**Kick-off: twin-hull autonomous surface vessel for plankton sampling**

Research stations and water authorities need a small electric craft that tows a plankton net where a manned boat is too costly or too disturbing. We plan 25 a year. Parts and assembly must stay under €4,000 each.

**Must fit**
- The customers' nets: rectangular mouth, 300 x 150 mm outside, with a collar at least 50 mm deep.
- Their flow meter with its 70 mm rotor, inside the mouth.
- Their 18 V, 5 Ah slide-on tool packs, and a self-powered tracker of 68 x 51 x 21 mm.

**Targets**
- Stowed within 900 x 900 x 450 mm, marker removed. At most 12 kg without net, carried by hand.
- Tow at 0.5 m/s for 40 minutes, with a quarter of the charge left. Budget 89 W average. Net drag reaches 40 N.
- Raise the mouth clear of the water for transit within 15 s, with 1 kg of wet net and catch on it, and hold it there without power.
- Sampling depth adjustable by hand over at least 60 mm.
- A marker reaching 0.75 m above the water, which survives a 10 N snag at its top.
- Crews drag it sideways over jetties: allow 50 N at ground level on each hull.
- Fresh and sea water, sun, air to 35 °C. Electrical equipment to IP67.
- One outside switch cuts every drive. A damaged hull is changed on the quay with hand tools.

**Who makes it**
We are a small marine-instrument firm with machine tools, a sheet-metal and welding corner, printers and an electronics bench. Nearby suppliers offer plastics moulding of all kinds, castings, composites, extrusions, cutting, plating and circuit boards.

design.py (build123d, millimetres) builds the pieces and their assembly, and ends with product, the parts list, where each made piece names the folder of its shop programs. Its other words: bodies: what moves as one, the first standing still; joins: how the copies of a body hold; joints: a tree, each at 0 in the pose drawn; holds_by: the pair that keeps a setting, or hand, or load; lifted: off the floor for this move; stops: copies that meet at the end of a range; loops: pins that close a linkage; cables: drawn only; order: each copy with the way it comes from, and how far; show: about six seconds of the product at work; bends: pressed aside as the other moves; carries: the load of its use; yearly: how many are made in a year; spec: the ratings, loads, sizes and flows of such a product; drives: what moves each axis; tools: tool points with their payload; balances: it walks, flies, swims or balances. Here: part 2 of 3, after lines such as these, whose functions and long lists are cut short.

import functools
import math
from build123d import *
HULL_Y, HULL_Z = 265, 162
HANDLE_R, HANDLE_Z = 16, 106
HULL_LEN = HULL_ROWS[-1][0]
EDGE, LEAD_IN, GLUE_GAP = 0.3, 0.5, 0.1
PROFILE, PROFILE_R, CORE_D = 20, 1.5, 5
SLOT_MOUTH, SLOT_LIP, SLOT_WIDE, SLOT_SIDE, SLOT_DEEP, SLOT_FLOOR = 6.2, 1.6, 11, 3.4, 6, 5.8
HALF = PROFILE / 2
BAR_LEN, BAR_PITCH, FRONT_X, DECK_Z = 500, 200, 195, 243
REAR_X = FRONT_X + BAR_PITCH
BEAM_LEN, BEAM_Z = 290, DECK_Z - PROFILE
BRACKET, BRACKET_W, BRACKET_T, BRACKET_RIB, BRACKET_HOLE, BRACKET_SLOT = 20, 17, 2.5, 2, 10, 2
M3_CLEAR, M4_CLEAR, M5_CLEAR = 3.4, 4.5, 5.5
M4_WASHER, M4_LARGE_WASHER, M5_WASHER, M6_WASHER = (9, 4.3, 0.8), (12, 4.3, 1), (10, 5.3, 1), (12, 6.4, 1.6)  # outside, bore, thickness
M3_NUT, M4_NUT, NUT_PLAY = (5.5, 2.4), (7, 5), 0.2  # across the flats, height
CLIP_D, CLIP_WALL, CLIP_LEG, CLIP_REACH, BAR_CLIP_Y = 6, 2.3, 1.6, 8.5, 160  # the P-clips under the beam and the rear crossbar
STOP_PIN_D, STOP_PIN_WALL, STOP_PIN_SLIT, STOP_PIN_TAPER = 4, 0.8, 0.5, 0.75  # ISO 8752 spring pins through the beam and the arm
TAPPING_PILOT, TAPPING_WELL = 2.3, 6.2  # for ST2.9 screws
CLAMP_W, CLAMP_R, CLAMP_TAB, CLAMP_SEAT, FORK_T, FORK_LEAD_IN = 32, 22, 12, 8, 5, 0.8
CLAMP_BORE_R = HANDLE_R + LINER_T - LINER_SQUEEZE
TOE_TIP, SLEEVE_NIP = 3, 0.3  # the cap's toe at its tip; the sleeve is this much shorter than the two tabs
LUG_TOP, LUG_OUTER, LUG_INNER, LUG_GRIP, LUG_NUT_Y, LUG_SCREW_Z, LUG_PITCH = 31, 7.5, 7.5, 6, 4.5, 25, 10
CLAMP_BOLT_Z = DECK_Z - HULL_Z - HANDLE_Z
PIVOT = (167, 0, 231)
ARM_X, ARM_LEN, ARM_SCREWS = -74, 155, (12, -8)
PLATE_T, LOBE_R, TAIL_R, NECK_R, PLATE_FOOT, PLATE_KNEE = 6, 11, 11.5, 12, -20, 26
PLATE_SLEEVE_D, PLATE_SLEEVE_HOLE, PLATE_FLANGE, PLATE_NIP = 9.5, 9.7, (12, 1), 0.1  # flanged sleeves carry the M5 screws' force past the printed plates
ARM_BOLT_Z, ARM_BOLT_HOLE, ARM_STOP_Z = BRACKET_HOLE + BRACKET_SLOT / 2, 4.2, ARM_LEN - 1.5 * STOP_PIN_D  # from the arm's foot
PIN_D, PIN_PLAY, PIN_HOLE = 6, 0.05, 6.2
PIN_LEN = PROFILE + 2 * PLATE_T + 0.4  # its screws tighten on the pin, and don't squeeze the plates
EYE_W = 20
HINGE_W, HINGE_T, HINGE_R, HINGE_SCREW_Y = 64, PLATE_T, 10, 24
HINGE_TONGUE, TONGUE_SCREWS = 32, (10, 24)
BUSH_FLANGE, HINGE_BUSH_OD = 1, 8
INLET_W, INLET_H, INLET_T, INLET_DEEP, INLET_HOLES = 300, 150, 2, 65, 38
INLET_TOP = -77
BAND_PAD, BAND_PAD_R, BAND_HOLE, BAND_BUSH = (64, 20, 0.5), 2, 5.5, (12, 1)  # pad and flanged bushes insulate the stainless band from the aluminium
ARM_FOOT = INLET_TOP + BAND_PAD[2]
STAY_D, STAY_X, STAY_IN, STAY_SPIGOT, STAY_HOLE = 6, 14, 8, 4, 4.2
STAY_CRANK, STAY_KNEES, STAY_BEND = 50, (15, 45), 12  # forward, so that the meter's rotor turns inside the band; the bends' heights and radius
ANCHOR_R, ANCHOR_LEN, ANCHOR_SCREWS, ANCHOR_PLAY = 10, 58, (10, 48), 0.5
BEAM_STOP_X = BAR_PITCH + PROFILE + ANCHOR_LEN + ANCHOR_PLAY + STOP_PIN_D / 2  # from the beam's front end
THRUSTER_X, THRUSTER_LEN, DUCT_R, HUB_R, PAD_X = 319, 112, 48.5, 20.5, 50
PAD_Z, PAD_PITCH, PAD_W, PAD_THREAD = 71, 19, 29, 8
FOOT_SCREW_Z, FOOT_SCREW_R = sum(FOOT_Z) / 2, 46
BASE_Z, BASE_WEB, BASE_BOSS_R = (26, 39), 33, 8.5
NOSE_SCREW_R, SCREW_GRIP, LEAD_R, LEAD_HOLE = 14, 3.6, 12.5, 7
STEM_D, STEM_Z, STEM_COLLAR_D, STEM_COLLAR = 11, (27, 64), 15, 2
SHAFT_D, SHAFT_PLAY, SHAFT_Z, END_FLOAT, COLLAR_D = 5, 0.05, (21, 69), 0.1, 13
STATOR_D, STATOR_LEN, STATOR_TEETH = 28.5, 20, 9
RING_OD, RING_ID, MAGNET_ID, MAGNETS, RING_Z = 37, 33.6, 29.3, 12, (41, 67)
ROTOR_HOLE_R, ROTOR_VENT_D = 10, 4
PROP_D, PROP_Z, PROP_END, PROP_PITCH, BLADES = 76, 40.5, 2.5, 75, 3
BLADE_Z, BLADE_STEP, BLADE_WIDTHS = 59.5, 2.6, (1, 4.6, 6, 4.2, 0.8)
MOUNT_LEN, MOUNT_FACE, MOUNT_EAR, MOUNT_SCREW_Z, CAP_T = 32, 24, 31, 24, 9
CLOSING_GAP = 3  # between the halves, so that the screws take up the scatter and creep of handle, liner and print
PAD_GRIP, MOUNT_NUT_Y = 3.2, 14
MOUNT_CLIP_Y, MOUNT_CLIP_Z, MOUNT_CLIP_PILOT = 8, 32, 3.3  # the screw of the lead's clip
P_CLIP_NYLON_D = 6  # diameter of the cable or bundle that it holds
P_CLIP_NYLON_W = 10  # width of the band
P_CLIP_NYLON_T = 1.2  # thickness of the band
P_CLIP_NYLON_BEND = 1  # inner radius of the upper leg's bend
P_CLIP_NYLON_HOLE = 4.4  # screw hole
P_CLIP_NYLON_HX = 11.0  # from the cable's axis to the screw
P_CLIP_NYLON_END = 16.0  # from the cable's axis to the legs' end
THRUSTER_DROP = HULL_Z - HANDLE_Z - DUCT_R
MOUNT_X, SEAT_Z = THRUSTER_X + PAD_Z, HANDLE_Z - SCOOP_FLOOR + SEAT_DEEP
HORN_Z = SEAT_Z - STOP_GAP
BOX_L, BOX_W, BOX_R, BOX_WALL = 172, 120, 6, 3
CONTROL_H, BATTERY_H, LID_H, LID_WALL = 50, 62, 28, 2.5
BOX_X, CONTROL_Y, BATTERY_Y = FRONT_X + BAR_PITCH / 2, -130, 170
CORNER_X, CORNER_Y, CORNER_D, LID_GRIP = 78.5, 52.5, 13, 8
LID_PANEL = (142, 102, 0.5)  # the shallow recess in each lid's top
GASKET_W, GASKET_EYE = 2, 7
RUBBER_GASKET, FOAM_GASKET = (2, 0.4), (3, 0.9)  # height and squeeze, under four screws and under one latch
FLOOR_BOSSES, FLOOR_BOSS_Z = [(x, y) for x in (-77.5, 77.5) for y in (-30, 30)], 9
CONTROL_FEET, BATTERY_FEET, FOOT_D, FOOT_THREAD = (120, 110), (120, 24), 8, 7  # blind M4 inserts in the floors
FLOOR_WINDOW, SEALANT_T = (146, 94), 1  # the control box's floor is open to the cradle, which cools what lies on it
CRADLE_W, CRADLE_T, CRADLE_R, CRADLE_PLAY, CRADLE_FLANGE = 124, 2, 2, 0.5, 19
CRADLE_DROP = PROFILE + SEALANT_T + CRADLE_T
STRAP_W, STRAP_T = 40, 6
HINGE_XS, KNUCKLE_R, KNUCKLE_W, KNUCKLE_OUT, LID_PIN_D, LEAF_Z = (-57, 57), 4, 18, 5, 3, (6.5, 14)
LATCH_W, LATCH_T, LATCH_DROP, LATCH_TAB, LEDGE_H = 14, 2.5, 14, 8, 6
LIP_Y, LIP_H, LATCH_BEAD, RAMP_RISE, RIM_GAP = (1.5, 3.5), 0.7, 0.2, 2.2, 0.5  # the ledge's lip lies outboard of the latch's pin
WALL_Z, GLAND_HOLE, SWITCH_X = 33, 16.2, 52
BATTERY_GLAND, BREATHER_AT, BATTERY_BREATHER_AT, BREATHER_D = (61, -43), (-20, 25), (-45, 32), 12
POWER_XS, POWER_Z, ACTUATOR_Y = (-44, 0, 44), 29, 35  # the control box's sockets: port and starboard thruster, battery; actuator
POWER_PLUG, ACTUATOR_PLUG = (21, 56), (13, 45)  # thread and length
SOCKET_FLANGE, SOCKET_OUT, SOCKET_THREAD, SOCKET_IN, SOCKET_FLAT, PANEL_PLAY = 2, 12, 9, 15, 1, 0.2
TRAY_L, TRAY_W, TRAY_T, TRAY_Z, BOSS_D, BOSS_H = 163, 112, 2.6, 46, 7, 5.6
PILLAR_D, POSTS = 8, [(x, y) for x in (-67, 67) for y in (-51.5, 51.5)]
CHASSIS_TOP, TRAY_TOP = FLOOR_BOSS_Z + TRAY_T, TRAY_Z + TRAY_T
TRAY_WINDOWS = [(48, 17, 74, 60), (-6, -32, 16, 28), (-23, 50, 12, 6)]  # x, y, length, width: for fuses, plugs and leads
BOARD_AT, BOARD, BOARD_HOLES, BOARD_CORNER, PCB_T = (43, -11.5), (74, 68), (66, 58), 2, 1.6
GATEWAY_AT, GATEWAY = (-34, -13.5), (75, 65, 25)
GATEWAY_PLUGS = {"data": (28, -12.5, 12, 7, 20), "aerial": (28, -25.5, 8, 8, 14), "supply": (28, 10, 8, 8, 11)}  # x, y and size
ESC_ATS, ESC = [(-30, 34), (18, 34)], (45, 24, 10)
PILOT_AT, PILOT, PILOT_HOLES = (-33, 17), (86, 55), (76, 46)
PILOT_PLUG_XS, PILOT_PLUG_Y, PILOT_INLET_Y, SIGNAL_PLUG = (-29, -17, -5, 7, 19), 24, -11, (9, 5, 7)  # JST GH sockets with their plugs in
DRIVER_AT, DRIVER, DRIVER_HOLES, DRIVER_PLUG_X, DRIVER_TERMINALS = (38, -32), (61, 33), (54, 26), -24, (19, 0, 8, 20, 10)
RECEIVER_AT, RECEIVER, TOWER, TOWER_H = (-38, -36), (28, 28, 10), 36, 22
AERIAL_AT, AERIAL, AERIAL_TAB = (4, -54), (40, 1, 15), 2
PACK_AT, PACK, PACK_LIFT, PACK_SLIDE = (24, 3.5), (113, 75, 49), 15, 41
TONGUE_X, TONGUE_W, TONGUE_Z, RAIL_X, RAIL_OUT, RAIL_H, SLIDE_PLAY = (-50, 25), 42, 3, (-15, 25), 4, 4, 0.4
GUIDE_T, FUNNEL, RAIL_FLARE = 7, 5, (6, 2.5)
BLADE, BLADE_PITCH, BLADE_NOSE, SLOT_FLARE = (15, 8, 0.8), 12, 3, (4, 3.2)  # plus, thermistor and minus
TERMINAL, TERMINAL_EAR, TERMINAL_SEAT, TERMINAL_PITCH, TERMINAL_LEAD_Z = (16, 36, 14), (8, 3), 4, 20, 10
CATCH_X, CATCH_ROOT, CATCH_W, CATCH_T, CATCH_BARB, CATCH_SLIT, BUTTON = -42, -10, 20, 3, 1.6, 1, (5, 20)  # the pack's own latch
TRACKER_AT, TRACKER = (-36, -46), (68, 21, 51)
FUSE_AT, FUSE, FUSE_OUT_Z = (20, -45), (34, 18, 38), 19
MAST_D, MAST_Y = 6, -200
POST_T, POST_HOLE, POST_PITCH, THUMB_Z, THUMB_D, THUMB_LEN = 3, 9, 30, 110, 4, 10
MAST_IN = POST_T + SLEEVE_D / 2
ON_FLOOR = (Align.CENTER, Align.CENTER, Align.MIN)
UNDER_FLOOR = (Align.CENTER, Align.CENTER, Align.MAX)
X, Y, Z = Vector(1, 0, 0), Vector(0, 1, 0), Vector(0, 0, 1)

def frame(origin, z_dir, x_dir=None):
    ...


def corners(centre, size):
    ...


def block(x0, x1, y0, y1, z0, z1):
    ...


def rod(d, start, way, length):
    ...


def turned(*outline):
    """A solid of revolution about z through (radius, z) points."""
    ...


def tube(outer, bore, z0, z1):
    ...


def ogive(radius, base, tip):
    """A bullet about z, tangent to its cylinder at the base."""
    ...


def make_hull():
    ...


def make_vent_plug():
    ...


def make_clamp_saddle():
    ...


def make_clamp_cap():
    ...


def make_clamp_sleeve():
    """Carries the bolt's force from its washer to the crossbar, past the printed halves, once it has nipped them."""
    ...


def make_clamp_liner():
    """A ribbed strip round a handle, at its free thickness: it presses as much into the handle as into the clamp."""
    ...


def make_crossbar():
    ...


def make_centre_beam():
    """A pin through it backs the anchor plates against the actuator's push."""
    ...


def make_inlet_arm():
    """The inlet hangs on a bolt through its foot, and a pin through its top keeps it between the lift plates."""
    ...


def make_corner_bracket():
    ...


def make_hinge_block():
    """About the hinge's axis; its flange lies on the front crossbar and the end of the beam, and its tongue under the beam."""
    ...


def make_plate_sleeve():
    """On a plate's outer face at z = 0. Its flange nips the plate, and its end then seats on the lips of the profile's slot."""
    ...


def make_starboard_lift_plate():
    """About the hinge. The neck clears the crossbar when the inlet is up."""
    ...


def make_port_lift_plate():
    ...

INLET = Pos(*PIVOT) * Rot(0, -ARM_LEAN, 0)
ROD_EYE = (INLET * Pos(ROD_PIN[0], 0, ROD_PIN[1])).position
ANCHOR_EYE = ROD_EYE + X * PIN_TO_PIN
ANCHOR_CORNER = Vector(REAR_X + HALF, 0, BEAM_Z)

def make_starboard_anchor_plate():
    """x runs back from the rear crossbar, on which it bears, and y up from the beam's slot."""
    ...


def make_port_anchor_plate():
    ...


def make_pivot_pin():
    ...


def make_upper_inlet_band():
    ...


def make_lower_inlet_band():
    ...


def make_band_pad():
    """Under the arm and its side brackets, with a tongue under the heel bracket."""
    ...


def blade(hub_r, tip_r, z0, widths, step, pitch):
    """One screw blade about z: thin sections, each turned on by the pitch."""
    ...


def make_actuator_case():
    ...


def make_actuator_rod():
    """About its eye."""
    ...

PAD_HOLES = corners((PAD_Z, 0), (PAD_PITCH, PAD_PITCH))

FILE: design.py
def make_magnet_ring():
    """The rotor: ring, vented disc, shaft and collar."""
    (front, back), r, disc, collar = SHAFT_Z, (SHAFT_D - SHAFT_PLAY) / 2, STEM_Z[1] + END_FLOAT, STEM_Z[0] - END_FLOAT
    spindle = turned((0, front), (COLLAR_D / 2, front), (COLLAR_D / 2, collar), (r, collar), (r, disc), (RING_OD / 2, disc), (RING_OD / 2, back), (0, back))
    with BuildPart() as ring:
        with BuildSketch(Plane.XY.offset(RING_Z[0])):
            Circle(RING_OD / 2)
            Circle(MAGNET_ID / 2, mode=Mode.SUBTRACT)
            with PolarLocations(RING_ID / 2, MAGNETS):
                Rectangle(4, 1.5, align=(Align.MAX, Align.CENTER), mode=Mode.SUBTRACT)
        extrude(amount=RING_Z[1] - RING_Z[0])
        add(rod(RING_ID, (0, 0, RING_Z[0] + STATOR_LEN), Z, STATOR_LEN), mode=Mode.SUBTRACT)
        add(spindle)
        for d, turn in ((3, 0), (ROTOR_VENT_D, 90)):  # for the propeller's screws, and vents
            with PolarLocations(ROTOR_HOLE_R, 2, turn):
                add(rod(d, (0, 0, disc), Z, back - disc), mode=Mode.SUBTRACT)
    return ring.part


def propeller(hand):
    """hand is 1 for a right-handed screw and -1 for a left-handed one."""
    back, bore, eye = SHAFT_Z[1], RING_OD / 2 + 0.2, SHAFT_D / 2
    hub = turned((bore + 0.4, PROP_Z), (HUB_R, PROP_Z), (HUB_R, back + PROP_END), (eye, back + PROP_END), (eye, back), (bore, back), (bore, PROP_Z + 0.4))
    vane = blade(HUB_R - 1.2, PROP_D / 2, BLADE_Z, BLADE_WIDTHS, BLADE_STEP, hand * PROP_PITCH)
    with BuildPart() as screw:
        add(hub)
        with PolarLocations(0, BLADES):
            add(vane)
        with PolarLocations(ROTOR_HOLE_R, 2):
            add(rod(M3_CLEAR, (0, 0, back), Z, PROP_END), mode=Mode.SUBTRACT)
        with PolarLocations(ROTOR_HOLE_R, 2, 90):
            add(rod(ROTOR_VENT_D, (0, 0, back), Z, PROP_END), mode=Mode.SUBTRACT)
    return screw.part


def make_port_propeller():
    return propeller(-1)


def make_starboard_propeller():
    return propeller(1)


def make_mount_saddle():
    """Each half has a horn that stands in the hull's seat: the thruster can be forced neither along the handle nor round it."""
    with BuildPart() as saddle:
        with BuildSketch(Plane.YZ) as outline:
            Polygon((CLOSING_GAP / 2, -MOUNT_EAR), (MOUNT_FACE, -MOUNT_EAR), (MOUNT_FACE, HORN_Z), (CLOSING_GAP / 2, HORN_Z), align=None)
            chamfer(outline.vertices().sort_by_distance((MOUNT_FACE, -MOUNT_EAR, 0))[0], 2)
            chamfer(outline.vertices().group_by(Axis.Y)[-1], LEAD_IN)
            Circle(CLAMP_BORE_R, mode=Mode.SUBTRACT)
            with Locations((MOUNT_CLIP_Y, MOUNT_CLIP_Z)):  # the lead's clip goes on whichever end faces forward
                Circle(MOUNT_CLIP_PILOT / 2, mode=Mode.SUBTRACT)
        extrude(amount=MOUNT_LEN / 2, both=True)
        add([rod(M3_CLEAR, (x, 0, z), Y, MOUNT_FACE) for x, z in corners((0, -THRUSTER_DROP), (PAD_PITCH, PAD_PITCH))], mode=Mode.SUBTRACT)
        with BuildSketch(Plane.XZ):  # sinks the heads below the liner
            with Locations((0, -THRUSTER_DROP)), GridLocations(PAD_PITCH, 0, 2, 1):
                SlotCenterToCenter(PAD_PITCH, TAPPING_WELL, rotation=90)
        extrude(amount=PAD_GRIP - MOUNT_FACE, mode=Mode.SUBTRACT)
        add([rod(M4_CLEAR, (0, 0, z), Y, MOUNT_FACE) for z in (-MOUNT_SCREW_Z, MOUNT_SCREW_Z)], mode=Mode.SUBTRACT)
        with BuildSketch(Plane((0, MOUNT_NUT_Y, 0), X, Y)), GridLocations(0, 2 * MOUNT_SCREW_Z, 1, 2):
            RegularPolygon((M4_NUT[0] + NUT_PLAY) / 2, 6, major_radius=False)
        extrude(amount=MOUNT_FACE - MOUNT_NUT_Y, mode=Mode.SUBTRACT)
    return saddle.part


def make_mount_cap():
    well = M4_WASHER[0] / 2 + EDGE
    with BuildPart() as cap:
        with BuildSketch(Plane.YZ) as outline:
            Circle(MOUNT_FACE)
            RectangleRounded(2 * CAP_T, 2 * MOUNT_EAR, 2)
            Polygon((0, HORN_Z), (-MOUNT_FACE, HORN_Z), (-MOUNT_FACE, MOUNT_SCREW_Z), (-CLAMP_BORE_R, 0), (0, 0), align=None)
            Circle(CLAMP_BORE_R, mode=Mode.SUBTRACT)
            with Locations((-CLOSING_GAP / 2, 0)):
                Rectangle(MOUNT_EAR, 3 * HORN_Z, align=(Align.MIN, Align.CENTER), mode=Mode.SUBTRACT)
            chamfer(outline.vertices().group_by(Axis.Y)[-1], LEAD_IN)
        extrude(amount=MOUNT_LEN / 2, both=True)
        add([rod(M4_CLEAR, (0, 0, z), -Y, CAP_T) for z in (-MOUNT_SCREW_Z, MOUNT_SCREW_Z)], mode=Mode.SUBTRACT)
        with BuildSketch(Plane.XZ.offset(CAP_T)), GridLocations(0, 2 * MOUNT_SCREW_Z, 1, 2):  # the screws' wells are teardrops, which print lying
            Circle(well)
            Rectangle(well, well, rotation=-45, align=(Align.MIN, Align.MIN))
        extrude(amount=MOUNT_FACE, mode=Mode.SUBTRACT)
    return cap.part


# ---------------------------------------------------------------- boxes and what is in them

BOX_CORNERS = corners((0, 0), (2 * CORNER_X, 2 * CORNER_Y))
HINGE_Y, LATCH_Y = -BOX_W / 2 - KNUCKLE_OUT, BOX_W / 2 + KNUCKLE_OUT


def box_outline(inset):
    with BuildSketch() as outline:
        RectangleRounded(BOX_L - 2 * inset, BOX_W - 2 * inset, BOX_R - inset)
    return outline.sketch


def gasket_outline():
    """Along the rim, with an eye round each lid screw."""
    rim = box_outline(0) - box_outline(GASKET_W)
    with BuildSketch() as outline:
        add(rim)
        with Locations(*BOX_CORNERS):
            Circle(CORNER_D / 2 + EDGE)
            Circle(GASKET_EYE / 2, mode=Mode.SUBTRACT)
    return outline.sketch


def enclosure(height, gasket, feet, rim_gap=0):
    """No screw passes into its room: it is held from below by blind inserts."""
    outside, inside, rebate = box_outline(0), box_outline(BOX_WALL), gasket_outline()
    with BuildPart() as box:
        extrude(outside, height - rim_gap)
        extrude(Pos(0, 0, BOX_WALL) * inside, height, mode=Mode.SUBTRACT)
        add([rod(CORNER_D, (x, y, BOX_WALL), Z, height - rim_gap - BOX_WALL) for x, y in BOX_CORNERS])
        extrude(Pos(0, 0, height) * rebate, gasket[1] - gasket[0], mode=Mode.SUBTRACT)
        add([rod(FOOT_D, (x, y, BOX_WALL), Z, FLOOR_BOSS_Z - BOX_WALL) for x, y in FLOOR_BOSSES + corners((0, 0), feet)])
        add([rod(TAPPING_PILOT, (x, y, 1.2), Z, FLOOR_BOSS_Z) for x, y in FLOOR_BOSSES], mode=Mode.SUBTRACT)
        add([rod(4, (x, y, 0), Z, FOOT_THREAD) for x, y in corners((0, 0), feet)], mode=Mode.SUBTRACT)
    return box.part


def socket_hole(d):
    """Into a wall whose outer face is at z = 0. Its flat holds the socket while the nut is tightened."""
    r = (d + PANEL_PLAY) / 2
    with BuildPart() as hole:
        with BuildSketch():
            Circle(r)
            with Locations((r - SOCKET_FLAT, 0)):
                Rectangle(d, d, align=(Align.MIN, Align.CENTER), mode=Mode.SUBTRACT)
        extrude(amount=-BOX_WALL)
    return hole.part


POWER_HOLES = [frame((x, BOX_W / 2, POWER_Z), Y, X) for x in POWER_XS]
ACTUATOR_HOLE = frame((BOX_L / 2, ACTUATOR_Y, WALL_Z), X, Y)


def make_control_box():
    shell, foot = enclosure(CONTROL_H, RUBBER_GASKET, CONTROL_FEET), tube(FOOT_D, 4, -SEALANT_T, 0)
    holes = [place * socket_hole(POWER_PLUG[0]) for place in POWER_HOLES] + [ACTUATOR_HOLE * socket_hole(ACTUATOR_PLUG[0])]
    with BuildPart() as box:
        add(shell)
        with GridLocations(*CONTROL_FEET, 2, 2):
            add(foot)
        with BuildSketch():
            RectangleRounded(*FLOOR_WINDOW, 3)
        extrude(amount=BOX_WALL, mode=Mode.SUBTRACT)
        add([rod(4, (x, y, CONTROL_H), -Z, 12) for x, y in BOX_CORNERS], mode=Mode.SUBTRACT)
        add(holes, mode=Mode.SUBTRACT)
        add(rod(BREATHER_D + PANEL_PLAY, (BREATHER_AT[0], -BOX_W / 2, BREATHER_AT[1]), Y, BOX_WALL), mode=Mode.SUBTRACT)
        add(rod(GLAND_HOLE, (SWITCH_X, -BOX_W / 2, WALL_Z), Y, BOX_WALL), mode=Mode.SUBTRACT)
    return box.part


def make_box_sealant():
    """The bed under the control box, as thick as its feet are high."""
    outside = box_outline(0)
    with BuildPart() as bed:
        with BuildSketch():
            add(outside)
            RectangleRounded(*FLOOR_WINDOW, 3, mode=Mode.SUBTRACT)
            with GridLocations(*CONTROL_FEET, 2, 2):
                Circle(FOOT_D / 2, mode=Mode.SUBTRACT)
        extrude(amount=-SEALANT_T)
    return bed.part


def make_battery_box():
    shell = enclosure(BATTERY_H, FOAM_GASKET, BATTERY_FEET, RIM_GAP)
    with BuildPart() as box:
        add(shell)
        add(rod(GLAND_HOLE, (*BATTERY_GLAND, 0), Z, BOX_WALL), mode=Mode.SUBTRACT)
        add(rod(BREATHER_D + PANEL_PLAY, (BATTERY_BREATHER_AT[0], BOX_W / 2, BATTERY_BREATHER_AT[1]), -Y, BOX_WALL), mode=Mode.SUBTRACT)
        for x in HINGE_XS:
            left = x - KNUCKLE_W / 2
            add([block(left, left + KNUCKLE_W, HINGE_Y - KNUCKLE_R, -BOX_W / 2, BATTERY_H - 16, BATTERY_H - KNUCKLE_R - 1),
                 block(left, left + KNUCKLE_W, HINGE_Y - KNUCKLE_R, HINGE_Y + KNUCKLE_R, BATTERY_H - 8, BATTERY_H), rod(2 * KNUCKLE_R, (left, HINGE_Y, BATTERY_H), X, KNUCKLE_W)])
            add(block(x - KNUCKLE_W / 4 - 0.2, x + KNUCKLE_W / 4 + 0.2, HINGE_Y - 5, -BOX_W / 2, BATTERY_H - KNUCKLE_R - 1, BATTERY_H + 5), mode=Mode.SUBTRACT)
            add(rod(LID_PIN_D, (left, HINGE_Y, BATTERY_H), X, KNUCKLE_W), mode=Mode.SUBTRACT)
        pin_z = BATTERY_H - LATCH_DROP
        for x in (-LATCH_W / 2 - 3.2, LATCH_W / 2 + 0.2):
            add([block(x, x + 3, BOX_W / 2, LATCH_Y, pin_z - KNUCKLE_R, pin_z + KNUCKLE_R), rod(2 * KNUCKLE_R, (x, LATCH_Y, pin_z), X, 3)])
        add(rod(LID_PIN_D, (-LATCH_W, LATCH_Y, pin_z), X, 2 * LATCH_W), mode=Mode.SUBTRACT)
    return box.part


def lid_gasket(height, squeeze):
    """Free of load, with the box's rim at z = 0."""
    outline = gasket_outline()
    with BuildPart() as gasket:
        extrude(Pos(0, 0, squeeze - height) * outline, height)
    return gasket.part


def make_control_lid():
    outside, inside = box_outline(0), box_outline(LID_WALL)
    with BuildPart() as lid:
        extrude(outside, LID_H)
        fillet(lid.faces().sort_by(Axis.Z)[-1].edges(), 1.5)
        extrude(inside, LID_H - LID_WALL, mode=Mode.SUBTRACT)
        with BuildSketch(Plane.XY.offset(LID_H)):
            RectangleRounded(*LID_PANEL[:2], 3)
        extrude(amount=-LID_PANEL[2], mode=Mode.SUBTRACT)
        for x, y in BOX_CORNERS:
            add(rod(CORNER_D, (x, y, 0), Z, LID_H - LID_WALL))
            add([rod(M4_CLEAR, (x, y, 0), Z, LID_H), rod(8.6, (x, y, LID_GRIP), Z, LID_H)], mode=Mode.SUBTRACT)
    return lid.part


def make_battery_lid():
    plain = make_control_lid()
    with BuildPart() as lid:
        add(plain)
        for x in HINGE_XS:
            left = x - KNUCKLE_W / 4
            add([block(left, left + KNUCKLE_W / 2, HINGE_Y, -BOX_W / 2, 0, LEAF_Z[0]), rod(2 * KNUCKLE_R, (left, HINGE_Y, 0), X, KNUCKLE_W / 2),
                 block(x - KNUCKLE_W / 2, x + KNUCKLE_W / 2, HINGE_Y, -BOX_W / 2, *LEAF_Z)])
            add(rod(LID_PIN_D + 0.2, (left, HINGE_Y, 0), X, KNUCKLE_W / 2), mode=Mode.SUBTRACT)
        near, far = (LATCH_Y + y for y in LIP_Y)
        with BuildSketch(Plane.YZ):  # ledge for the latch
            Polygon((BOX_W / 2, 0), (far, 0), (far, LEDGE_H - LEAD_IN), (far - LEAD_IN, LEDGE_H), (near, LEDGE_H), (near - 1, LEDGE_H - LIP_H), (BOX_W / 2, LEDGE_H - LIP_H), align=None)
        extrude(amount=LATCH_W / 2, both=True)
    return lid.part


def make_latch():
    """About its pin. Its ramp draws the lid down, and its bead drops behind the ledge's lip. The lip then bears past centre, so the gasket holds the latch shut."""
    hook, inner, tip = LATCH_DROP + LEDGE_H, LIP_Y[1] + 0.2, LEAD_IN - KNUCKLE_OUT
    outer, crest = inner + LATCH_T, hook + RAMP_RISE + LATCH_T
    with BuildPart() as latch:
        with BuildSketch(Plane.YZ):
            Circle(KNUCKLE_R - 0.5)
            Polygon((0, 0), (3, -1.5), (outer, 5), (outer, hook + LATCH_TAB), (inner, hook + LATCH_TAB), (inner - 1, crest), (tip, crest), (tip, hook + RAMP_RISE),
                    (-1, hook - LATCH_BEAD), (0, hook - LATCH_BEAD), (LIP_Y[0], hook), (inner, hook), (inner, 8), align=None)
            Circle(LID_PIN_D / 2 + 0.05, mode=Mode.SUBTRACT)
        extrude(amount=LATCH_W / 2, both=True)
    return latch.part


def tray_plate():
    with BuildPart() as plate:
        with BuildSketch():
            Rectangle(TRAY_L, TRAY_W)
            with Locations(*BOX_CORNERS):
                RectangleRounded(CORNER_D + 2, CORNER_D + 2, 3, mode=Mode.SUBTRACT)
        extrude(amount=TRAY_T)
    return plate.part


def bosses(points, height, d=BOSS_D):
    """Screw bosses that stand on a tray."""
    with BuildPart() as part:
        add([rod(d, (x, y, 0), Z, TRAY_T + height) for x, y in points])
    return part.part


def fence(centre, size, height):
    """Four corners on a tray that locate a module."""
    with BuildPart() as part:
        with BuildSketch(Plane.XY.offset(TRAY_T)), Locations(centre):
            Rectangle(size[0] + 4, size[1] + 4)
            for length, width in ((size[0] + 0.6, size[1] + 0.6), (size[0] - 20, size[1] + 4), (size[0] + 4, size[1] - 14)):
                Rectangle(length, width, mode=Mode.SUBTRACT)
        extrude(amount=height)
        Box(TRAY_L, TRAY_W, TRAY_T + height, align=ON_FLOOR, mode=Mode.INTERSECT)
    return part.part


def make_chassis():
    """Its windows locate the gateway and the speed controllers, which lie on the cradle below."""
    seats, post_h = corners(BOARD_AT, BOARD_HOLES), TRAY_Z - CHASSIS_TOP
    features = [tray_plate(), bosses(seats, BOSS_H), bosses(POSTS, post_h, PILLAR_D)]
    with BuildPart() as chassis:
        add(features)
        add([rod(TAPPING_PILOT, (x, y, 0), Z, TRAY_T + BOSS_H) for x, y in seats], mode=Mode.SUBTRACT)
        add([rod(TAPPING_PILOT, (x, y, TRAY_T + post_h), -Z, 9) for x, y in POSTS], mode=Mode.SUBTRACT)
        with BuildSketch():
            with Locations(*FLOOR_BOSSES):
                Circle(M3_CLEAR / 2)
            for at, size in ((GATEWAY_AT, GATEWAY), *((at, ESC) for at in ESC_ATS)):
                with Locations(at):
                    RectangleRounded(size[0] + 0.6, size[1] + 0.6, 2)
        extrude(amount=TRAY_T, mode=Mode.SUBTRACT)
    return chassis.part


def make_tray():
    seats = corners(PILOT_AT, PILOT_HOLES) + corners(DRIVER_AT, DRIVER_HOLES)
    features = [tray_plate(), bosses(seats, BOSS_H)]
    with BuildPart() as tray:
        add(features)
        with Locations((*RECEIVER_AT, TRAY_T)):  # the tower lifts the compass away from the power leads
            Box(TOWER, TOWER, TOWER_H, align=ON_FLOOR)
        with Locations((*RECEIVER_AT, TRAY_T + TOWER_H)):
            Box(RECEIVER[0] + 0.6, RECEIVER[1] + 0.6, RECEIVER[2], align=UNDER_FLOOR, mode=Mode.SUBTRACT)
            Box(8, TOWER, RECEIVER[2], align=(Align.CENTER, Align.MIN, Align.MAX), mode=Mode.SUBTRACT)
        with Locations((AERIAL_AT[0], AERIAL_AT[1] + AERIAL_TAB / 2, TRAY_T)):  # holds the aerial up behind the clear lid; its lead lies in the slot
            Box(AERIAL[0], AERIAL_TAB, AERIAL[2], align=ON_FLOOR)
            with Locations((GATEWAY_AT[0] + GATEWAY_PLUGS["aerial"][0] - AERIAL_AT[0], 0, AERIAL[2])):
                Box(4, AERIAL_TAB, AERIAL[2] * 2 / 3, align=UNDER_FLOOR, mode=Mode.SUBTRACT)
        add([rod(TAPPING_PILOT, (x, y, 0), Z, TRAY_T + BOSS_H) for x, y in seats], mode=Mode.SUBTRACT)
        add([rod(M3_CLEAR, (x, y, 0), Z, TRAY_T) for x, y in POSTS], mode=Mode.SUBTRACT)
        with BuildSketch():
            for x, y, *size in TRAY_WINDOWS:
                with Locations((x, y)):
                    RectangleRounded(*size, 2)
        extrude(amount=TRAY_T, mode=Mode.SUBTRACT)
    return tray.part


def circuit_board(size, holes, parts=()):
    """A board on z = 0 with its larger parts (x, y, length, width, height)."""
    with BuildPart() as board:
        with BuildSketch():
            RectangleRounded(*size, BOARD_CORNER)
            with GridLocations(*holes, 2, 2):
                Circle(1.6, mode=Mode.SUBTRACT)
        extrude(amount=PCB_T)
        for x, y, *box in parts:
            with Locations((x, y, PCB_T)):
                Box(*box, align=ON_FLOOR)
    return board.part


def make_power_board():
    return circuit_board(BOARD, BOARD_HOLES)


def make_autopilot():
    plugs = [(x, s * PILOT_PLUG_Y, *SIGNAL_PLUG) for x in PILOT_PLUG_XS for s in (-1, 1)]
    return circuit_board(PILOT, PILOT_HOLES, [(-4, 2, 27, 27, 2.5), (20, 12, 13, 13, 2), (-35, 0, 15, 14, 7), (PILOT[0] / 2 - 6, PILOT_INLET_Y, 12, 15, 7), *plugs])


def make_motor_driver():
    return circuit_board(DRIVER, DRIVER_HOLES, [DRIVER_TERMINALS, (6, 6, 9, 9, 11), (DRIVER_PLUG_X, 0, *SIGNAL_PLUG), *((x, y, 6, 5, 2) for x in (-12, -4) for y in (-7, 5))])


def module(size, radius):
    with BuildPart() as case:
        with BuildSketch():
            RectangleRounded(*size[:2], radius)
        extrude(amount=size[2])
        chamfer(case.faces().sort_by(Axis.Z)[-1].edges(), 1)
    return case.part


def make_gateway():
    """With its three plugs in."""
    case = module(GATEWAY, 3)
    with BuildPart() as gateway:
        add(case)
        for x, y, *size in GATEWAY_PLUGS.values():
            with Locations((x, y, GATEWAY[2])):
                Box(*size, align=ON_FLOOR)
    return gateway.part


def make_aerial():
    with BuildPart() as aerial:
        Box(*AERIAL, align=(Align.CENTER, Align.MAX, Align.MIN))
    return aerial.part


def thermal_pad(size):
    """Under a module whose underside is at z = 0."""
    with BuildPart() as pad:
        with BuildSketch():
            RectangleRounded(*size[:2], 3)
        extrude(amount=-SEALANT_T)
    return pad.part


def make_speed_controller():
    return module(ESC, 2)


def make_receiver():
    return module(RECEIVER, 2)


def make_tracker():
    return module(TRACKER, 6)


def make_fuse_holder():
    """Its cap pulls off upward."""
    length, width, height = FUSE
    body, cap = module((length, width, height / 2), 3), module((length - 3, width - 3, height), 3)
    with BuildPart() as holder:
        add([body, cap])
    return holder.part


BLADE_YS = (-BLADE_PITCH, 0, BLADE_PITCH)
BLADE_TIP, KEEPER_Z = TONGUE_X[1] - BLADE[0], TONGUE_Z - SLIDE_PLAY
TERMINAL_BACK = TONGUE_X[1] + TERMINAL[0]
TERMINAL_HOLES = [(TERMINAL_BACK + TERMINAL_EAR[0] / 2, s * TERMINAL_PITCH / 2) for s in (-1, 1)]


def make_battery():
    """Slide-on tool pack, rails down, above the dock's plate. Its sprung hook lets go when the button at its end is lifted."""
    case, side, end = module(PACK, 8), TONGUE_W / 2, TONGUE_X[1]
    (flare, mouth), slit, arm_top = SLOT_FLARE, BLADE[2] / 2, TONGUE_Z + CATCH_T
    face, barb = -PACK[0] / 2 - CATCH_SLIT, KEEPER_Z - CATCH_BARB
    with BuildPart() as pack:
        add(Pos(0, 0, PACK_LIFT) * case)
        add([block(*TONGUE_X, -side, side, TONGUE_Z, PACK_LIFT), block(*RAIL_X, -side - RAIL_OUT, side + RAIL_OUT, TONGUE_Z, TONGUE_Z + RAIL_H)])
        with BuildSketch(Plane.XY.offset(TONGUE_Z)):  # sprung contacts with flared mouths
            with Locations(*((0, y) for y in BLADE_YS)):
                Polygon((BLADE_TIP - 1, -slit), (end - flare, -slit), (end, -mouth / 2), (end, mouth / 2), (end - flare, slit), (BLADE_TIP - 1, slit), align=None)
        extrude(amount=BLADE[1] + 2, mode=Mode.SUBTRACT)
        add(block(TONGUE_X[0], CATCH_ROOT, -CATCH_W / 2 - CATCH_SLIT, CATCH_W / 2 + CATCH_SLIT, TONGUE_Z, PACK_LIFT - CATCH_T), mode=Mode.SUBTRACT)
        with BuildSketch(Plane.XZ):
            Polygon((CATCH_ROOT, TONGUE_Z), (CATCH_ROOT, arm_top), (face, arm_top), (face, TONGUE_Z + BUTTON[1]), (face - BUTTON[0], TONGUE_Z + BUTTON[1]), (face - BUTTON[0] / 2, TONGUE_Z),
                    (CATCH_X, TONGUE_Z), (CATCH_X, barb), (CATCH_X + 2, barb), (CATCH_X + 6, TONGUE_Z), align=None)
        extrude(amount=CATCH_W / 2, both=True)
    return pack.part


def make_terminal_block():
    """The pack's mating block, with its blades moulded in; their noses are bevelled across their thickness."""
    half, slit = TERMINAL[1] / 2, BLADE[2] / 2
    with BuildPart() as terminal:
        add([block(TONGUE_X[1], TERMINAL_BACK, -half, half, 0, TERMINAL[2]),
             block(TERMINAL_BACK, TERMINAL_BACK + TERMINAL_EAR[0], -half, half, TERMINAL_SEAT, TERMINAL_SEAT + TERMINAL_EAR[1])])
        with BuildSketch(Plane.XY.offset(TONGUE_Z + 1)), Locations(*((0, y) for y in BLADE_YS)):
            Polygon((BLADE_TIP, -slit / 4), (BLADE_TIP + BLADE_NOSE, -slit), (TONGUE_X[1], -slit), (TONGUE_X[1], slit), (BLADE_TIP + BLADE_NOSE, slit), (BLADE_TIP, slit / 4), align=None)
        extrude(amount=BLADE[1])
        add([rod(M3_CLEAR, (x, y, 0), Z, TERMINAL[2]) for x, y in TERMINAL_HOLES], mode=Mode.SUBTRACT)
    return terminal.part


def dock_rail():
    """The +y side. The pack is dropped between the funnelled guides onto the ledge, and slid under the flared lip."""
    side, top, lip = TONGUE_W / 2 + SLIDE_PLAY, PACK_LIFT - SLIDE_PLAY, TONGUE_Z + RAIL_H + SLIDE_PLAY
    wall, (mouth, stop), (flare, flare_w) = side + RAIL_OUT, RAIL_X, RAIL_FLARE
    with BuildPart() as overhang:
        add(block(mouth, stop, side, wall + GUIDE_T, lip, top))
        with BuildSketch():
            Polygon((mouth, side), (mouth + flare, side), (mouth, side + flare_w), align=None)
        extrude(amount=top, mode=Mode.SUBTRACT)
        with BuildSketch(Plane.XZ):
            Polygon((mouth, lip), (mouth + flare, lip), (mouth, lip + flare_w), align=None)
        extrude(amount=-wall, mode=Mode.SUBTRACT)
    with BuildPart() as rail:
        add(block(TONGUE_X[0] - PACK_SLIDE - FUNNEL, stop, side - RAIL_OUT, wall, 0, TONGUE_Z))
        with BuildSketch(Plane.YZ.offset(stop)):
            Polygon((wall, 0), (wall + GUIDE_T, 0), (wall + GUIDE_T, top), (wall + FUNNEL, top), (wall, lip), align=None)
        extrude(amount=mouth - PACK_SLIDE - FUNNEL - stop)
        add(overhang.part)
    return rail.part


def make_dock():
    rail, keeper, half = dock_rail(), CATCH_X - SLIDE_PLAY, TERMINAL[1] / 2
    with BuildPart() as shoe:
        add([rail, rail.mirror(Plane.XZ)])
        with BuildSketch(Plane.XZ):  # the pack's hook rides up this keeper and drops behind it
            Polygon((keeper - 10, 0), (keeper, 0), (keeper, KEEPER_Z), (keeper - 4, KEEPER_Z), align=None)
        extrude(amount=CATCH_W / 2, both=True)
        add(block(TERMINAL_BACK, TERMINAL_BACK + TERMINAL_EAR[0], -half, half, 0, TERMINAL_SEAT))  # backs the terminal block against the pack's push
    features = [tray_plate(), Pos(*PACK_AT, TRAY_T) * shoe.part, fence(TRACKER_AT, TRACKER, 12), fence(FUSE_AT, FUSE, 4)]
    with BuildPart() as dock:
        add(features)
        with BuildSketch():
            with Locations(BATTERY_GLAND):
                Circle(GLAND_HOLE / 2)
            with Locations(*FLOOR_BOSSES):
                Circle(M3_CLEAR / 2)
        extrude(amount=TRAY_T, mode=Mode.SUBTRACT)
        add([rod(TAPPING_PILOT, (PACK_AT[0] + x, PACK_AT[1] + y, 0), Z, TRAY_T + TERMINAL_SEAT) for x, y in TERMINAL_HOLES], mode=Mode.SUBTRACT)
    return dock.part

# ---------------------------------------------------------------- standard parts

def screw(d, length, head_d, head_h, key=0, dome=True):
    with BuildPart() as part:
        Cylinder(d / 2, length, align=UNDER_FLOOR)
        chamfer(part.faces().sort_by(Axis.Z)[0].edges(), 0.1 * d)
        with BuildSketch(Plane.XZ):
            with BuildLine():
                r, rim = head_d / 2, (0.15 if dome else 0.88) * head_h
                flat = 0.42 * r if dome else r - 0.12 * head_h
                Polyline((flat, head_h), (0, head_h), (0, 0), (r, 0), (r, rim))
                RadiusArc((r, rim), (flat, head_h), -(r if dome else 0.13 * head_h))
            make_face()
        revolve(axis=Axis.Z)
        with BuildSketch(Plane.XY.offset(head_h)):
            if key:
                RegularPolygon(key / 2, 6, major_radius=False)
            else:
                with PolarLocations(0, 2, 0, 180):
                    Rectangle(0.5 * head_d, 0.12 * head_d)
        extrude(amount=-0.55 * head_h, mode=Mode.SUBTRACT)
    return part.part


def button_screw(d, length):
    """ISO 7380."""
    return screw(d, length, *{3: (5.7, 1.65, 2), 4: (7.6, 2.2, 2.5), 5: (9.5, 2.75, 3), 6: (10.5, 3.3, 4)}[d])


def cap_screw(d, length):
    """ISO 4762."""
    return screw(d, length, *{3: (5.5, 3, 2.5), 4: (7, 4, 3)}[d], dome=False)


def set_screw(d, length):
    """ISO 4026."""
    with BuildPart() as part:
        Cylinder(d / 2, length, align=UNDER_FLOOR)
        chamfer(part.faces().sort_by(Axis.Z)[0].edges(), 0.12 * d)
        with BuildSketch():
            RegularPolygon(d / 4, 6, major_radius=False)
        extrude(amount=-0.4 * d, mode=Mode.SUBTRACT)
    return part.part


def nut(d, flats, height):
    with BuildPart() as part:
        with BuildSketch():
            RegularPolygon(flats / 2, 6, major_radius=False)
            Circle(d / 2, mode=Mode.SUBTRACT)
        extrude(amount=height)
    return part.part


def make_lock_nut():
    """ISO 10511 M4."""
    body, collar = nut(4, 7, 3.2), turned((2, 3.2), (3.3, 3.2), (3.3, 4.5), (2.8, 5), (2, 5))
    with BuildPart() as part:
        add([body, collar])
    return part.part


def washer(outside, bore, thickness):
    return tube(outside, bore, 0, thickness)


def make_thumb_screw():
    """DIN 653 M4."""
    with BuildPart() as part:
        Cylinder(THUMB_D / 2, THUMB_LEN, align=UNDER_FLOOR)
        chamfer(part.faces().sort_by(Axis.Z)[0].edges(), 0.4)
        with BuildSketch():
            Circle(8)
            with PolarLocations(8, 24):
                Circle(0.4, mode=Mode.SUBTRACT)
        extrude(amount=3.5)
    return part.part


def p_clip(d):
    """About its screw; the lead runs along y."""
    reach, r = d / 2 + CLIP_REACH, d / 2 + CLIP_WALL
    with BuildPart() as clip:
        with BuildSketch():
            Circle(6)
            Rectangle(reach, 12, align=(Align.MAX, Align.CENTER))
            Circle(M5_WASHER[1] / 2, mode=Mode.SUBTRACT)
        extrude(amount=CLIP_LEG)
        with BuildSketch(Plane.XZ), Locations((-reach, r)):
            Circle(r)
            Rectangle(r / 2, r, align=(Align.CENTER, Align.MAX))
            Circle(d / 2, mode=Mode.SUBTRACT)
        extrude(amount=7.2, both=True)
    return clip.part


def make_p_clip_nylon_band():
    r, b = P_CLIP_NYLON_D / 2 + P_CLIP_NYLON_T / 2, P_CLIP_NYLON_BEND + P_CLIP_NYLON_T / 2  # to the middle of the band: the loop, the upper leg's bend
    zl, zu = r + P_CLIP_NYLON_T / 2, 1.5 * P_CLIP_NYLON_T + 0.2
    fall = math.asin((zl - zu - b) / (r + b))
    xb = (r + b) * math.cos(fall)
    deg = math.degrees(fall)
    with BuildPart() as band:
        with BuildLine(Plane.XZ) as path:
            Line((P_CLIP_NYLON_END, P_CLIP_NYLON_T / 2), (0, P_CLIP_NYLON_T / 2))
            CenterArc((0, zl), r, -90, -270 - deg)
            CenterArc((xb, zu + b), b, 180 - deg, 90 + deg)
            Line((xb, zu), (P_CLIP_NYLON_END, zu))
        with BuildSketch(Plane(origin=(P_CLIP_NYLON_END, 0, P_CLIP_NYLON_T / 2), x_dir=(0, 1, 0), z_dir=(-1, 0, 0))):
            Rectangle(P_CLIP_NYLON_W, P_CLIP_NYLON_T)
        sweep(path=path.line)
        with Locations((P_CLIP_NYLON_HX, 0)):
            Cylinder(P_CLIP_NYLON_HOLE / 2, 10, mode=Mode.SUBTRACT)
        fillet(band.edges().filter_by(Axis.Z).group_by(Axis.X)[-1], 0.4 * P_CLIP_NYLON_W)  # the legs' rounded ends
    return band.part


def spring_pin(length):
    """ISO 8752, as driven in, about its middle."""
    with BuildPart() as pin:
        Cylinder(STOP_PIN_D / 2, length)
        chamfer(pin.edges().filter_by(GeomType.CIRCLE), STOP_PIN_TAPER, STOP_PIN_WALL / 2)
        Cylinder(STOP_PIN_D / 2 - STOP_PIN_WALL, length, mode=Mode.SUBTRACT)
        Box(STOP_PIN_D, STOP_PIN_SLIT, length, align=(Align.MIN, Align.CENTER, Align.CENTER), mode=Mode.SUBTRACT)
    return pin.part


def slot_nut(d):
    """Hammer nut for slot 6; its shoulders bear under the lips at z = 0, the slot runs along x. Its leaf keeps it where it is put."""
    floor = SLOT_LIP - SLOT_DEEP
    with BuildPart() as part:
        with BuildSketch(Plane.YZ):
            Polygon((-5, 0), (-5, -2.1), (-4, -3.1), (4, -3.1), (5, -2.1), (5, 0), (2.9, 0), (2.9, 1.3), (-2.9, 1.3), (-2.9, 0), align=None)
        extrude(amount=2.9, both=True)
        with BuildSketch(Plane.XZ):
            Polygon((2.6, -2.8), (2.6, -3.1), (6, floor), (6, floor + 0.3), align=None)
        extrude(amount=2, both=True)
        Cylinder(d / 2, 8, mode=Mode.SUBTRACT)
    return part.part


def flanged_bush(bore, outer, length, flange):
    end = BUSH_FLANGE - length
    return turned((bore / 2, end), (outer / 2 - 0.3, end), (outer / 2, end + 0.5), (outer / 2, 0), (flange / 2, 0), (flange / 2, BUSH_FLANGE), (bore / 2, BUSH_FLANGE))


def dowel(length):
    r = LID_PIN_D / 2
    return turned((0, 0), (r - 0.3, 0), (r, 0.3), (r, length - 0.3), (r - 0.3, length), (0, length))


def make_gland():
    """M16 x 1.5, on the wall's outer face at z = 0."""
    body, hexagon = turned((5, -8), (8, -8), (8, 0), (9.5, 0), (9.5, 1), (8, 1), (8, 7), (9.2, 7), (9.2, 17), (7, 23), (5, 23)), nut(12, 19, 4.5)
    with BuildPart() as gland:
        add([body, Pos(0, 0, 1) * hexagon, Pos(0, 0, 7) * hexagon, Pos(0, 0, 11.5) * hexagon])
    return gland.part


def panel_socket(d):
    """Round, sealed and keyed, with a flat on its thread, on the wall's outer face at z = 0."""
    r, well = d / 2, d / 2 - 2.5
    body = turned((0, -SOCKET_IN), (r - 2, -SOCKET_IN), (r - 2, -SOCKET_THREAD), (r, -SOCKET_THREAD), (r, 0), (r + 2.5, 0), (r + 2.5, SOCKET_FLANGE), (r, SOCKET_FLANGE),
                  (r, SOCKET_OUT), (well + LEAD_IN, SOCKET_OUT), (well, SOCKET_OUT - LEAD_IN), (well, SOCKET_FLANGE), (0, SOCKET_FLANGE))
    with BuildPart() as socket:
        add([body, block(well - 1, well + 0.5, -1, 1, SOCKET_FLANGE, SOCKET_OUT - 1)])
        add(block(r - SOCKET_FLAT, d, -r, r, -SOCKET_THREAD, 0), mode=Mode.SUBTRACT)
    return socket.part


def cable_plug(d, length):
    """As it sits on its socket, with a fluted coupling ring and a sealing nut that grips the lead."""
    r, nose, ring = d / 2, d / 2 - 2.6, (SOCKET_FLANGE + 1, SOCKET_OUT + 7)
    body = turned((0, ring[0]), (nose, ring[0]), (nose, SOCKET_OUT), (r, SOCKET_OUT), (r, ring[0]), (r + 2.5, ring[0]), (r + 2.5, ring[1]), (r - 0.5, ring[1]),
                  (r - 0.5, length - 18), (r + 0.5, length - 18), (r + 0.5, length - 10), (0.6 * r, length), (0, length))
    with BuildPart() as plug:
        add(body)
        add(block(nose - 1.1, nose + 0.5, -1.1, 1.1, ring[0], SOCKET_OUT), mode=Mode.SUBTRACT)
        with PolarLocations(r + 3, 12):
            add(rod(2.4, (0, 0, ring[0]), Z, ring[1] - ring[0]), mode=Mode.SUBTRACT)
    return plug.part


def make_breather():
    """M12 x 1.5, on the wall's outer face at z = 0; its membrane lies under the cap."""
    hexagon = nut(BREATHER_D, 17, 3)
    with BuildPart() as breather:
        add([hexagon, rod(BREATHER_D, (0, 0, 3), -Z, 11), rod(16, (0, 0, 3), Z, 3.5)])
        with PolarLocations(8, 6), Locations((0, 0, 3)):
            Box(3, 3, 1.5, align=ON_FLOOR, mode=Mode.SUBTRACT)
        add(rod(6, (0, 0, 0), -Z, 8), mode=Mode.SUBTRACT)
    return breather.part


def make_main_switch():
    """16 mm latching button under a sealing boot, on the wall's outer face at z = 0."""
    boot = ogive(10, 2, 8)
    with BuildPart() as switch:
        add([rod(20, (0, 0, 0), Z, 2), boot, rod(16, (0, 0, 0), -Z, 10), rod(13, (0, 0, 0), -Z, 18)])
        add([block(x - 1.4, x + 1.4, -0.25, 0.25, -23, -18) for x in (-4, 4)])
    return switch.part


# ---------------------------------------------------------------- where the copies sit
# A seat lies on a face with its z pointing out of the work; on a profile its x runs along the slot toward the end that the nut enters.

SIDES = (-1, 1)  # port, starboard
BAR_XS = (FRONT_X, REAR_X)
CRADLE = Pos(BOX_X, CONTROL_Y, DECK_Z + HALF - CRADLE_DROP)
STRAP = frame((BOX_X, BATTERY_Y, DECK_Z + HALF + STRAP_T / 2), X, Y)
CONTROL, BATTERY = CRADLE * Pos(0, 0, CRADLE_T + SEALANT_T), Pos(BOX_X, BATTERY_Y, DECK_Z + HALF + STRAP_T)
BAND = INLET * Pos(ARM_X - HALF, 0, INLET_TOP - INLET_H / 2)
METER = BAND * frame((STAY_X - STAY_CRANK, 0, 0), X, Z)
PACK_SEAT = BATTERY * Pos(*PACK_AT, CHASSIS_TOP)
POST = frame((REAR_X + HALF, MAST_Y + MAST_IN, DECK_Z - HALF), Z, -Y)
MAST = POST * Pos(MAST_IN, MAST_IN, 0)
FLIP = Rot(180, 0, 0)


def up(height):
    return Pos(0, 0, height)


HULLS = [Pos(0, s * HULL_Y, HULL_Z) for s in SIDES]
SADDLES = [frame((x, s * HULL_Y, HULL_Z + HANDLE_Z), Z, -s * X) for s in SIDES for x in BAR_XS]
CAPS = [place * Rot(0, 0, 180) for place in SADDLES]
LUG_SEATS = [cap * frame((x, LUG_GRIP, LUG_SCREW_Z), Y) for cap in CAPS for x in (-LUG_PITCH, 0, LUG_PITCH)]
LUG_NUT_SEATS = [saddle * frame((-x, LUG_NUT_Y, LUG_SCREW_Z), Y, X) for saddle in SADDLES for x in (-LUG_PITCH, 0, LUG_PITCH)]
CLAMP_SEATS = [cap * frame((0, CLAMP_TAB, CLAMP_BOLT_Z), Y) for cap in CAPS]

BEAM_BRACKETS = [frame((x, s * HALF, DECK_Z - HALF), -Z, s * Y) for x in BAR_XS for s in SIDES]
ARM_BRACKETS = [INLET * frame((ARM_X, s * HALF, ARM_FOOT), Z, s * Y) for s in SIDES]
HEEL_BRACKET = INLET * frame((ARM_X + HALF, 0, ARM_FOOT), Z, X)  # drag presses the band up against it, in either mounting
UNDER_BAR_SEATS = [place * Pos(BRACKET_HOLE, 0, 0) for place in BEAM_BRACKETS]
BEAM_SEATS = [frame((x, s * HALF, BEAM_Z), s * Y, way * X) for x, way in zip(BAR_XS, SIDES) for s in SIDES]
HEEL_SEAT = INLET * frame((ARM_X + HALF, 0, ARM_FOOT + BRACKET_HOLE), X, -Z)
ARM_BOLT_SEAT, ARM_NUT_SEAT = (INLET * frame((ARM_X, s * (HALF + BRACKET_T), ARM_FOOT + ARM_BOLT_Z), s * Y, X) for s in SIDES)
ARM_STOP = INLET * frame((ARM_X, 0, ARM_FOOT + ARM_STOP_Z), Y, Z)
BEAM_STOP = frame((FRONT_X - HALF + BEAM_STOP_X, 0, BEAM_Z), Y, X)
BAND_SEATS = [INLET * Pos(ARM_X, s * INLET_HOLES / 2, ARM_FOOT) for s in SIDES]
UNDER_BAND_SEATS = [seat * up(-BAND_PAD[2] - INLET_T) * FLIP for seat in BAND_SEATS]
DECK_SEATS = [frame((x, y, DECK_Z + HALF), Z, s * Y) for s, y in zip(SIDES, (CONTROL_Y, BATTERY_Y)) for x in BAR_XS]
DECK_HEADS = [seat * up(CRADLE_T) for seat in DECK_SEATS[:2]] + [seat * up(STRAP_T) for seat in DECK_SEATS[2:]]
POST_SEATS = [POST * frame((x, 0, HALF), Y, X) for x in (POST_HOLE - POST_PITCH, POST_HOLE)]
THUMB_SEAT = POST * frame((MAST_IN - MAST_D / 2 - THUMB_LEN, MAST_IN, THUMB_Z), -X)
HINGE_SEATS = [frame((FRONT_X - HALF, s * HINGE_SCREW_Y, DECK_Z), -X, s * Y) for s in SIDES]
ANCHOR_SEATS = [frame(ANCHOR_CORNER + (x, s * HALF, 0), s * Y, X) for x in ANCHOR_SCREWS for s in SIDES]
PLATE_SEATS = [INLET * frame((ARM_X, s * HALF, z), s * Y, Z) for z in ARM_SCREWS[::-1] for s in SIDES]
TONGUE_SEATS = [frame((FRONT_X - HALF + x, 0, BEAM_Z - HALF), -Z, -X) for x in TONGUE_SCREWS[::-1]]
CLIP_X, BAR_CLIP_X = BOX_X + POWER_XS[0], REAR_X + CLIP_D / 2 + CLIP_REACH
BEAM_CLIP_SEAT = frame((CLIP_X - CLIP_D / 2 - CLIP_REACH, 0, BEAM_Z - HALF), -Z, -X)
BAR_CLIP_SEATS = [frame((REAR_X, s * BAR_CLIP_Y, DECK_Z - HALF), -Z, s * Y) for s in SIDES]
CLIPS = [BEAM_CLIP_SEAT] + [frame(seat.position, -Z, -X) for seat in BAR_CLIP_SEATS]
M4_SEATS = BEAM_SEATS + UNDER_BAR_SEATS + [HEEL_SEAT]
M5_SEATS = ANCHOR_SEATS + PLATE_SEATS + TONGUE_SEATS + HINGE_SEATS + [BEAM_CLIP_SEAT] + POST_SEATS + DECK_SEATS + BAR_CLIP_SEATS
PLATE_HEADS = [seat * up(PLATE_T) for seat in ANCHOR_SEATS + PLATE_SEATS + TONGUE_SEATS] + [seat * up(HINGE_T) for seat in HINGE_SEATS]
PORT_FACE, STARBOARD_FACE = (frame(Y * s * (HALF + PLATE_T), -Y, X) for s in SIDES)
EYES = [Vector(PIVOT), ROD_EYE, ANCHOR_EYE]
PIN_SEATS = [frame(eye + Y * s * PIN_LEN / 2, s * Y) for eye in EYES for s in SIDES]
HINGE_BUSHES = [frame(Vector(PIVOT) + Y * s * (EYE_W / 2 - BUSH_FLANGE), s * Y) for s in SIDES]

MOUNTS = [frame((MOUNT_X, s * HULL_Y, HULL_Z - HANDLE_Z), Z, s * X) for s in SIDES]
THRUSTERS = [frame((THRUSTER_X, s * (HULL_Y + MOUNT_FACE + PAD_X), DUCT_R), X, -s * Y) for s in SIDES]
MOUNT_SEATS = [mount * frame((0, -CAP_T, s * MOUNT_SCREW_Z), -Y) for mount in MOUNTS for s in SIDES]
MOUNT_NUT_SEATS = [mount * frame((0, MOUNT_NUT_Y, s * MOUNT_SCREW_Z), Y, X) for mount in MOUNTS for s in SIDES]
MOUNT_CLIPS = [frame((MOUNT_X - MOUNT_LEN / 2, s * (HULL_Y + MOUNT_CLIP_Y), HULL_Z - HANDLE_Z + MOUNT_CLIP_Z), -X, Z) for s in SIDES]
PAD_SEATS = [unit * frame((PAD_X, y, z), X) for unit in THRUSTERS for z, y in PAD_HOLES]
NOSE_SEATS = [unit * frame((0, s * NOSE_SCREW_R, BASE_Z[0]), -Z) for unit in THRUSTERS for s in SIDES]
PROP_SEATS = [unit * Pos(s * ROTOR_HOLE_R, 0, SHAFT_Z[1] + PROP_END) for unit in THRUSTERS for s in SIDES]
FOOT_SEATS = [unit * Rot(0, 0, a) * frame((FOOT_SCREW_R, 0, FOOT_SCREW_Z), X) for unit in THRUSTERS for a in range(0, 360, 90)]

CRADLE_SEATS = [CRADLE * Pos(x, y, 0) * FLIP for x, y in corners((0, 0), CONTROL_FEET)]
STRAP_SEATS = [BATTERY * Pos(x, y, -STRAP_T) * FLIP for x, y in corners((0, 0), BATTERY_FEET)]
POWER_SOCKETS, ACTUATOR_SOCKET = [CONTROL * place for place in POWER_HOLES], CONTROL * ACTUATOR_HOLE
BREATHERS = [box * frame((x, s * BOX_W / 2, z), s * Y, X) for box, (x, z), s in zip((CONTROL, BATTERY), (BREATHER_AT, BATTERY_BREATHER_AT), SIDES)]
GLAND = BATTERY * frame((*BATTERY_GLAND, 0), -Z, X)
TERMINAL_SEATS = [PACK_SEAT * Pos(x, y, TERMINAL_SEAT + TERMINAL_EAR[1]) for x, y in TERMINAL_HOLES]
SWITCH = CONTROL * frame((SWITCH_X, -BOX_W / 2, WALL_Z), -Y, X)
BOARD_Z, MODULE_Z = CHASSIS_TOP + BOSS_H, TRAY_TOP + BOSS_H
FLOOR_SEATS = [box * Pos(x, y, CHASSIS_TOP) for box in (CONTROL, BATTERY) for x, y in FLOOR_BOSSES]
BOARD_SEATS = ([CONTROL * Pos(x, y, BOARD_Z + PCB_T) for x, y in corners(BOARD_AT, BOARD_HOLES)]
               + [CONTROL * Pos(x, y, MODULE_Z + PCB_T) for x, y in corners(PILOT_AT, PILOT_HOLES) + corners(DRIVER_AT, DRIVER_HOLES)])
TRAY_SEATS = [CONTROL * Pos(x, y, TRAY_TOP) for x, y in POSTS]
LID_SEATS = [CONTROL * Pos(x, y, CONTROL_H + LID_GRIP) for x, y in BOX_CORNERS]
LID_GIVE = math.degrees(RIM_GAP / (BOX_W + KNUCKLE_OUT))  # how far the lid sinks into its gasket as the latch passes centre
LATCH = BATTERY * Pos(0, LATCH_Y, BATTERY_H - LATCH_DROP)
LID_HINGE = BATTERY * Pos(0, HINGE_Y, BATTERY_H)


def copies(piece, places, shift=Location()):
    return [place * shift * piece for place in places]


if __name__ == "__main__":
    tapping = screw(2.9, 9.5, 5.5, 2.4, dome=False)
    power_socket, power_plug = panel_socket(POWER_PLUG[0]), cable_plug(*POWER_PLUG)
    inside_wall = up(-BOX_WALL) * FLIP
    assembly = Compound(children=[
        *copies(make_centre_beam(), [frame((FRONT_X - HALF, 0, BEAM_Z), X, Y)]),  # Centre beam
        *copies(make_crossbar(), [frame((x, -BAR_LEN / 2, DECK_Z), Y, X) for x in BAR_XS]),  # Crossbar
        *copies(make_corner_bracket(), BEAM_BRACKETS + ARM_BRACKETS + [HEEL_BRACKET]),  # Corner bracket
        *copies(slot_nut(4), M4_SEATS, up(-SLOT_LIP)),  # Slot nut M4
        *copies(slot_nut(5), M5_SEATS, up(-SLOT_LIP)),  # Slot nut M5
        *copies(button_screw(4, 8), M4_SEATS, up(BRACKET_T)),  # Bracket screw
        *copies(make_hull(), HULLS),  # Hull
        *copies(make_vent_plug(), HULLS, frame((HULL_LEN, 0, 0), X)),  # Vent plug
        *copies(make_clamp_saddle(), SADDLES),  # Clamp saddle
        *copies(make_clamp_cap(), CAPS),  # Clamp cap
        *copies(make_clamp_liner(), SADDLES + MOUNTS, frame((0, 0, 0), X)),  # Clamp liner
        *copies(button_screw(3, 14), LUG_SEATS),  # Lug screw
        *copies(nut(3, *M3_NUT), LUG_NUT_SEATS),  # Lug nut
        *copies(make_clamp_sleeve(), CLAMP_SEATS, up(-SLEEVE_NIP) * FLIP),  # Clamp sleeve
        *copies(washer(*M6_WASHER), CLAMP_SEATS),  # Clamp washer
        *copies(button_screw(6, 40), CLAMP_SEATS, up(M6_WASHER[2])),  # Clamp bolt
        *copies(p_clip(CLIP_D), CLIPS),  # Thruster lead clip
        *copies(washer(*M5_WASHER), CLIPS, up(CLIP_LEG)),  # Clip washer
        *copies(button_screw(5, 8), CLIPS, up(CLIP_LEG + M5_WASHER[2])),  # Clip screw

        Pos(*PIVOT) * make_hinge_block(),  # Hinge block-1
        *copies(flanged_bush(PIN_D, HINGE_BUSH_OD, 8, 12), HINGE_BUSHES),  # Hinge bush
        Pos(ANCHOR_CORNER) * PORT_FACE * make_port_anchor_plate(),  # Port anchor plate-1
        Pos(ANCHOR_CORNER) * STARBOARD_FACE * make_starboard_anchor_plate(),  # Starboard anchor plate-1
        INLET * PORT_FACE * make_port_lift_plate(),  # Port lift plate-1
        INLET * STARBOARD_FACE * make_starboard_lift_plate(),  # Starboard lift plate-1
        *copies(make_plate_sleeve(), PLATE_HEADS),  # Plate sleeve
        *copies(button_screw(5, 12), PLATE_HEADS, up(PLATE_FLANGE[1])),  # Plate screw
        BEAM_STOP * spring_pin(PROFILE + 2 * PLATE_T),  # Anchor stop pin-1
        *copies(make_pivot_pin(), PIN_SEATS[::2], FLIP),  # Pivot pin
        *copies(washer(*M4_LARGE_WASHER), PIN_SEATS),  # Pin washer
        *copies(button_screw(4, 8), PIN_SEATS, up(M4_LARGE_WASHER[2])),  # Pin screw
        Pos(ANCHOR_EYE) * make_actuator_case(),  # Actuator case-1
        Pos(ROD_EYE) * make_actuator_rod(),  # Actuator rod-1
        INLET * Pos(ARM_X, 0, ARM_FOOT) * make_inlet_arm(),  # Inlet arm-1
        ARM_STOP * spring_pin(PROFILE),  # Arm stop pin-1
        ARM_BOLT_SEAT * button_screw(4, 35),  # Arm bolt-1
        BAND * make_upper_inlet_band(),  # Upper inlet band-1
        BAND * make_lower_inlet_band(),  # Lower inlet band-1
        BAND * frame((HALF, 0, INLET_H / 2), Z, Y) * make_band_pad(),  # Band pad-1
        *copies(button_screw(4, 16), BAND_SEATS, up(BRACKET_T)),  # Band screw
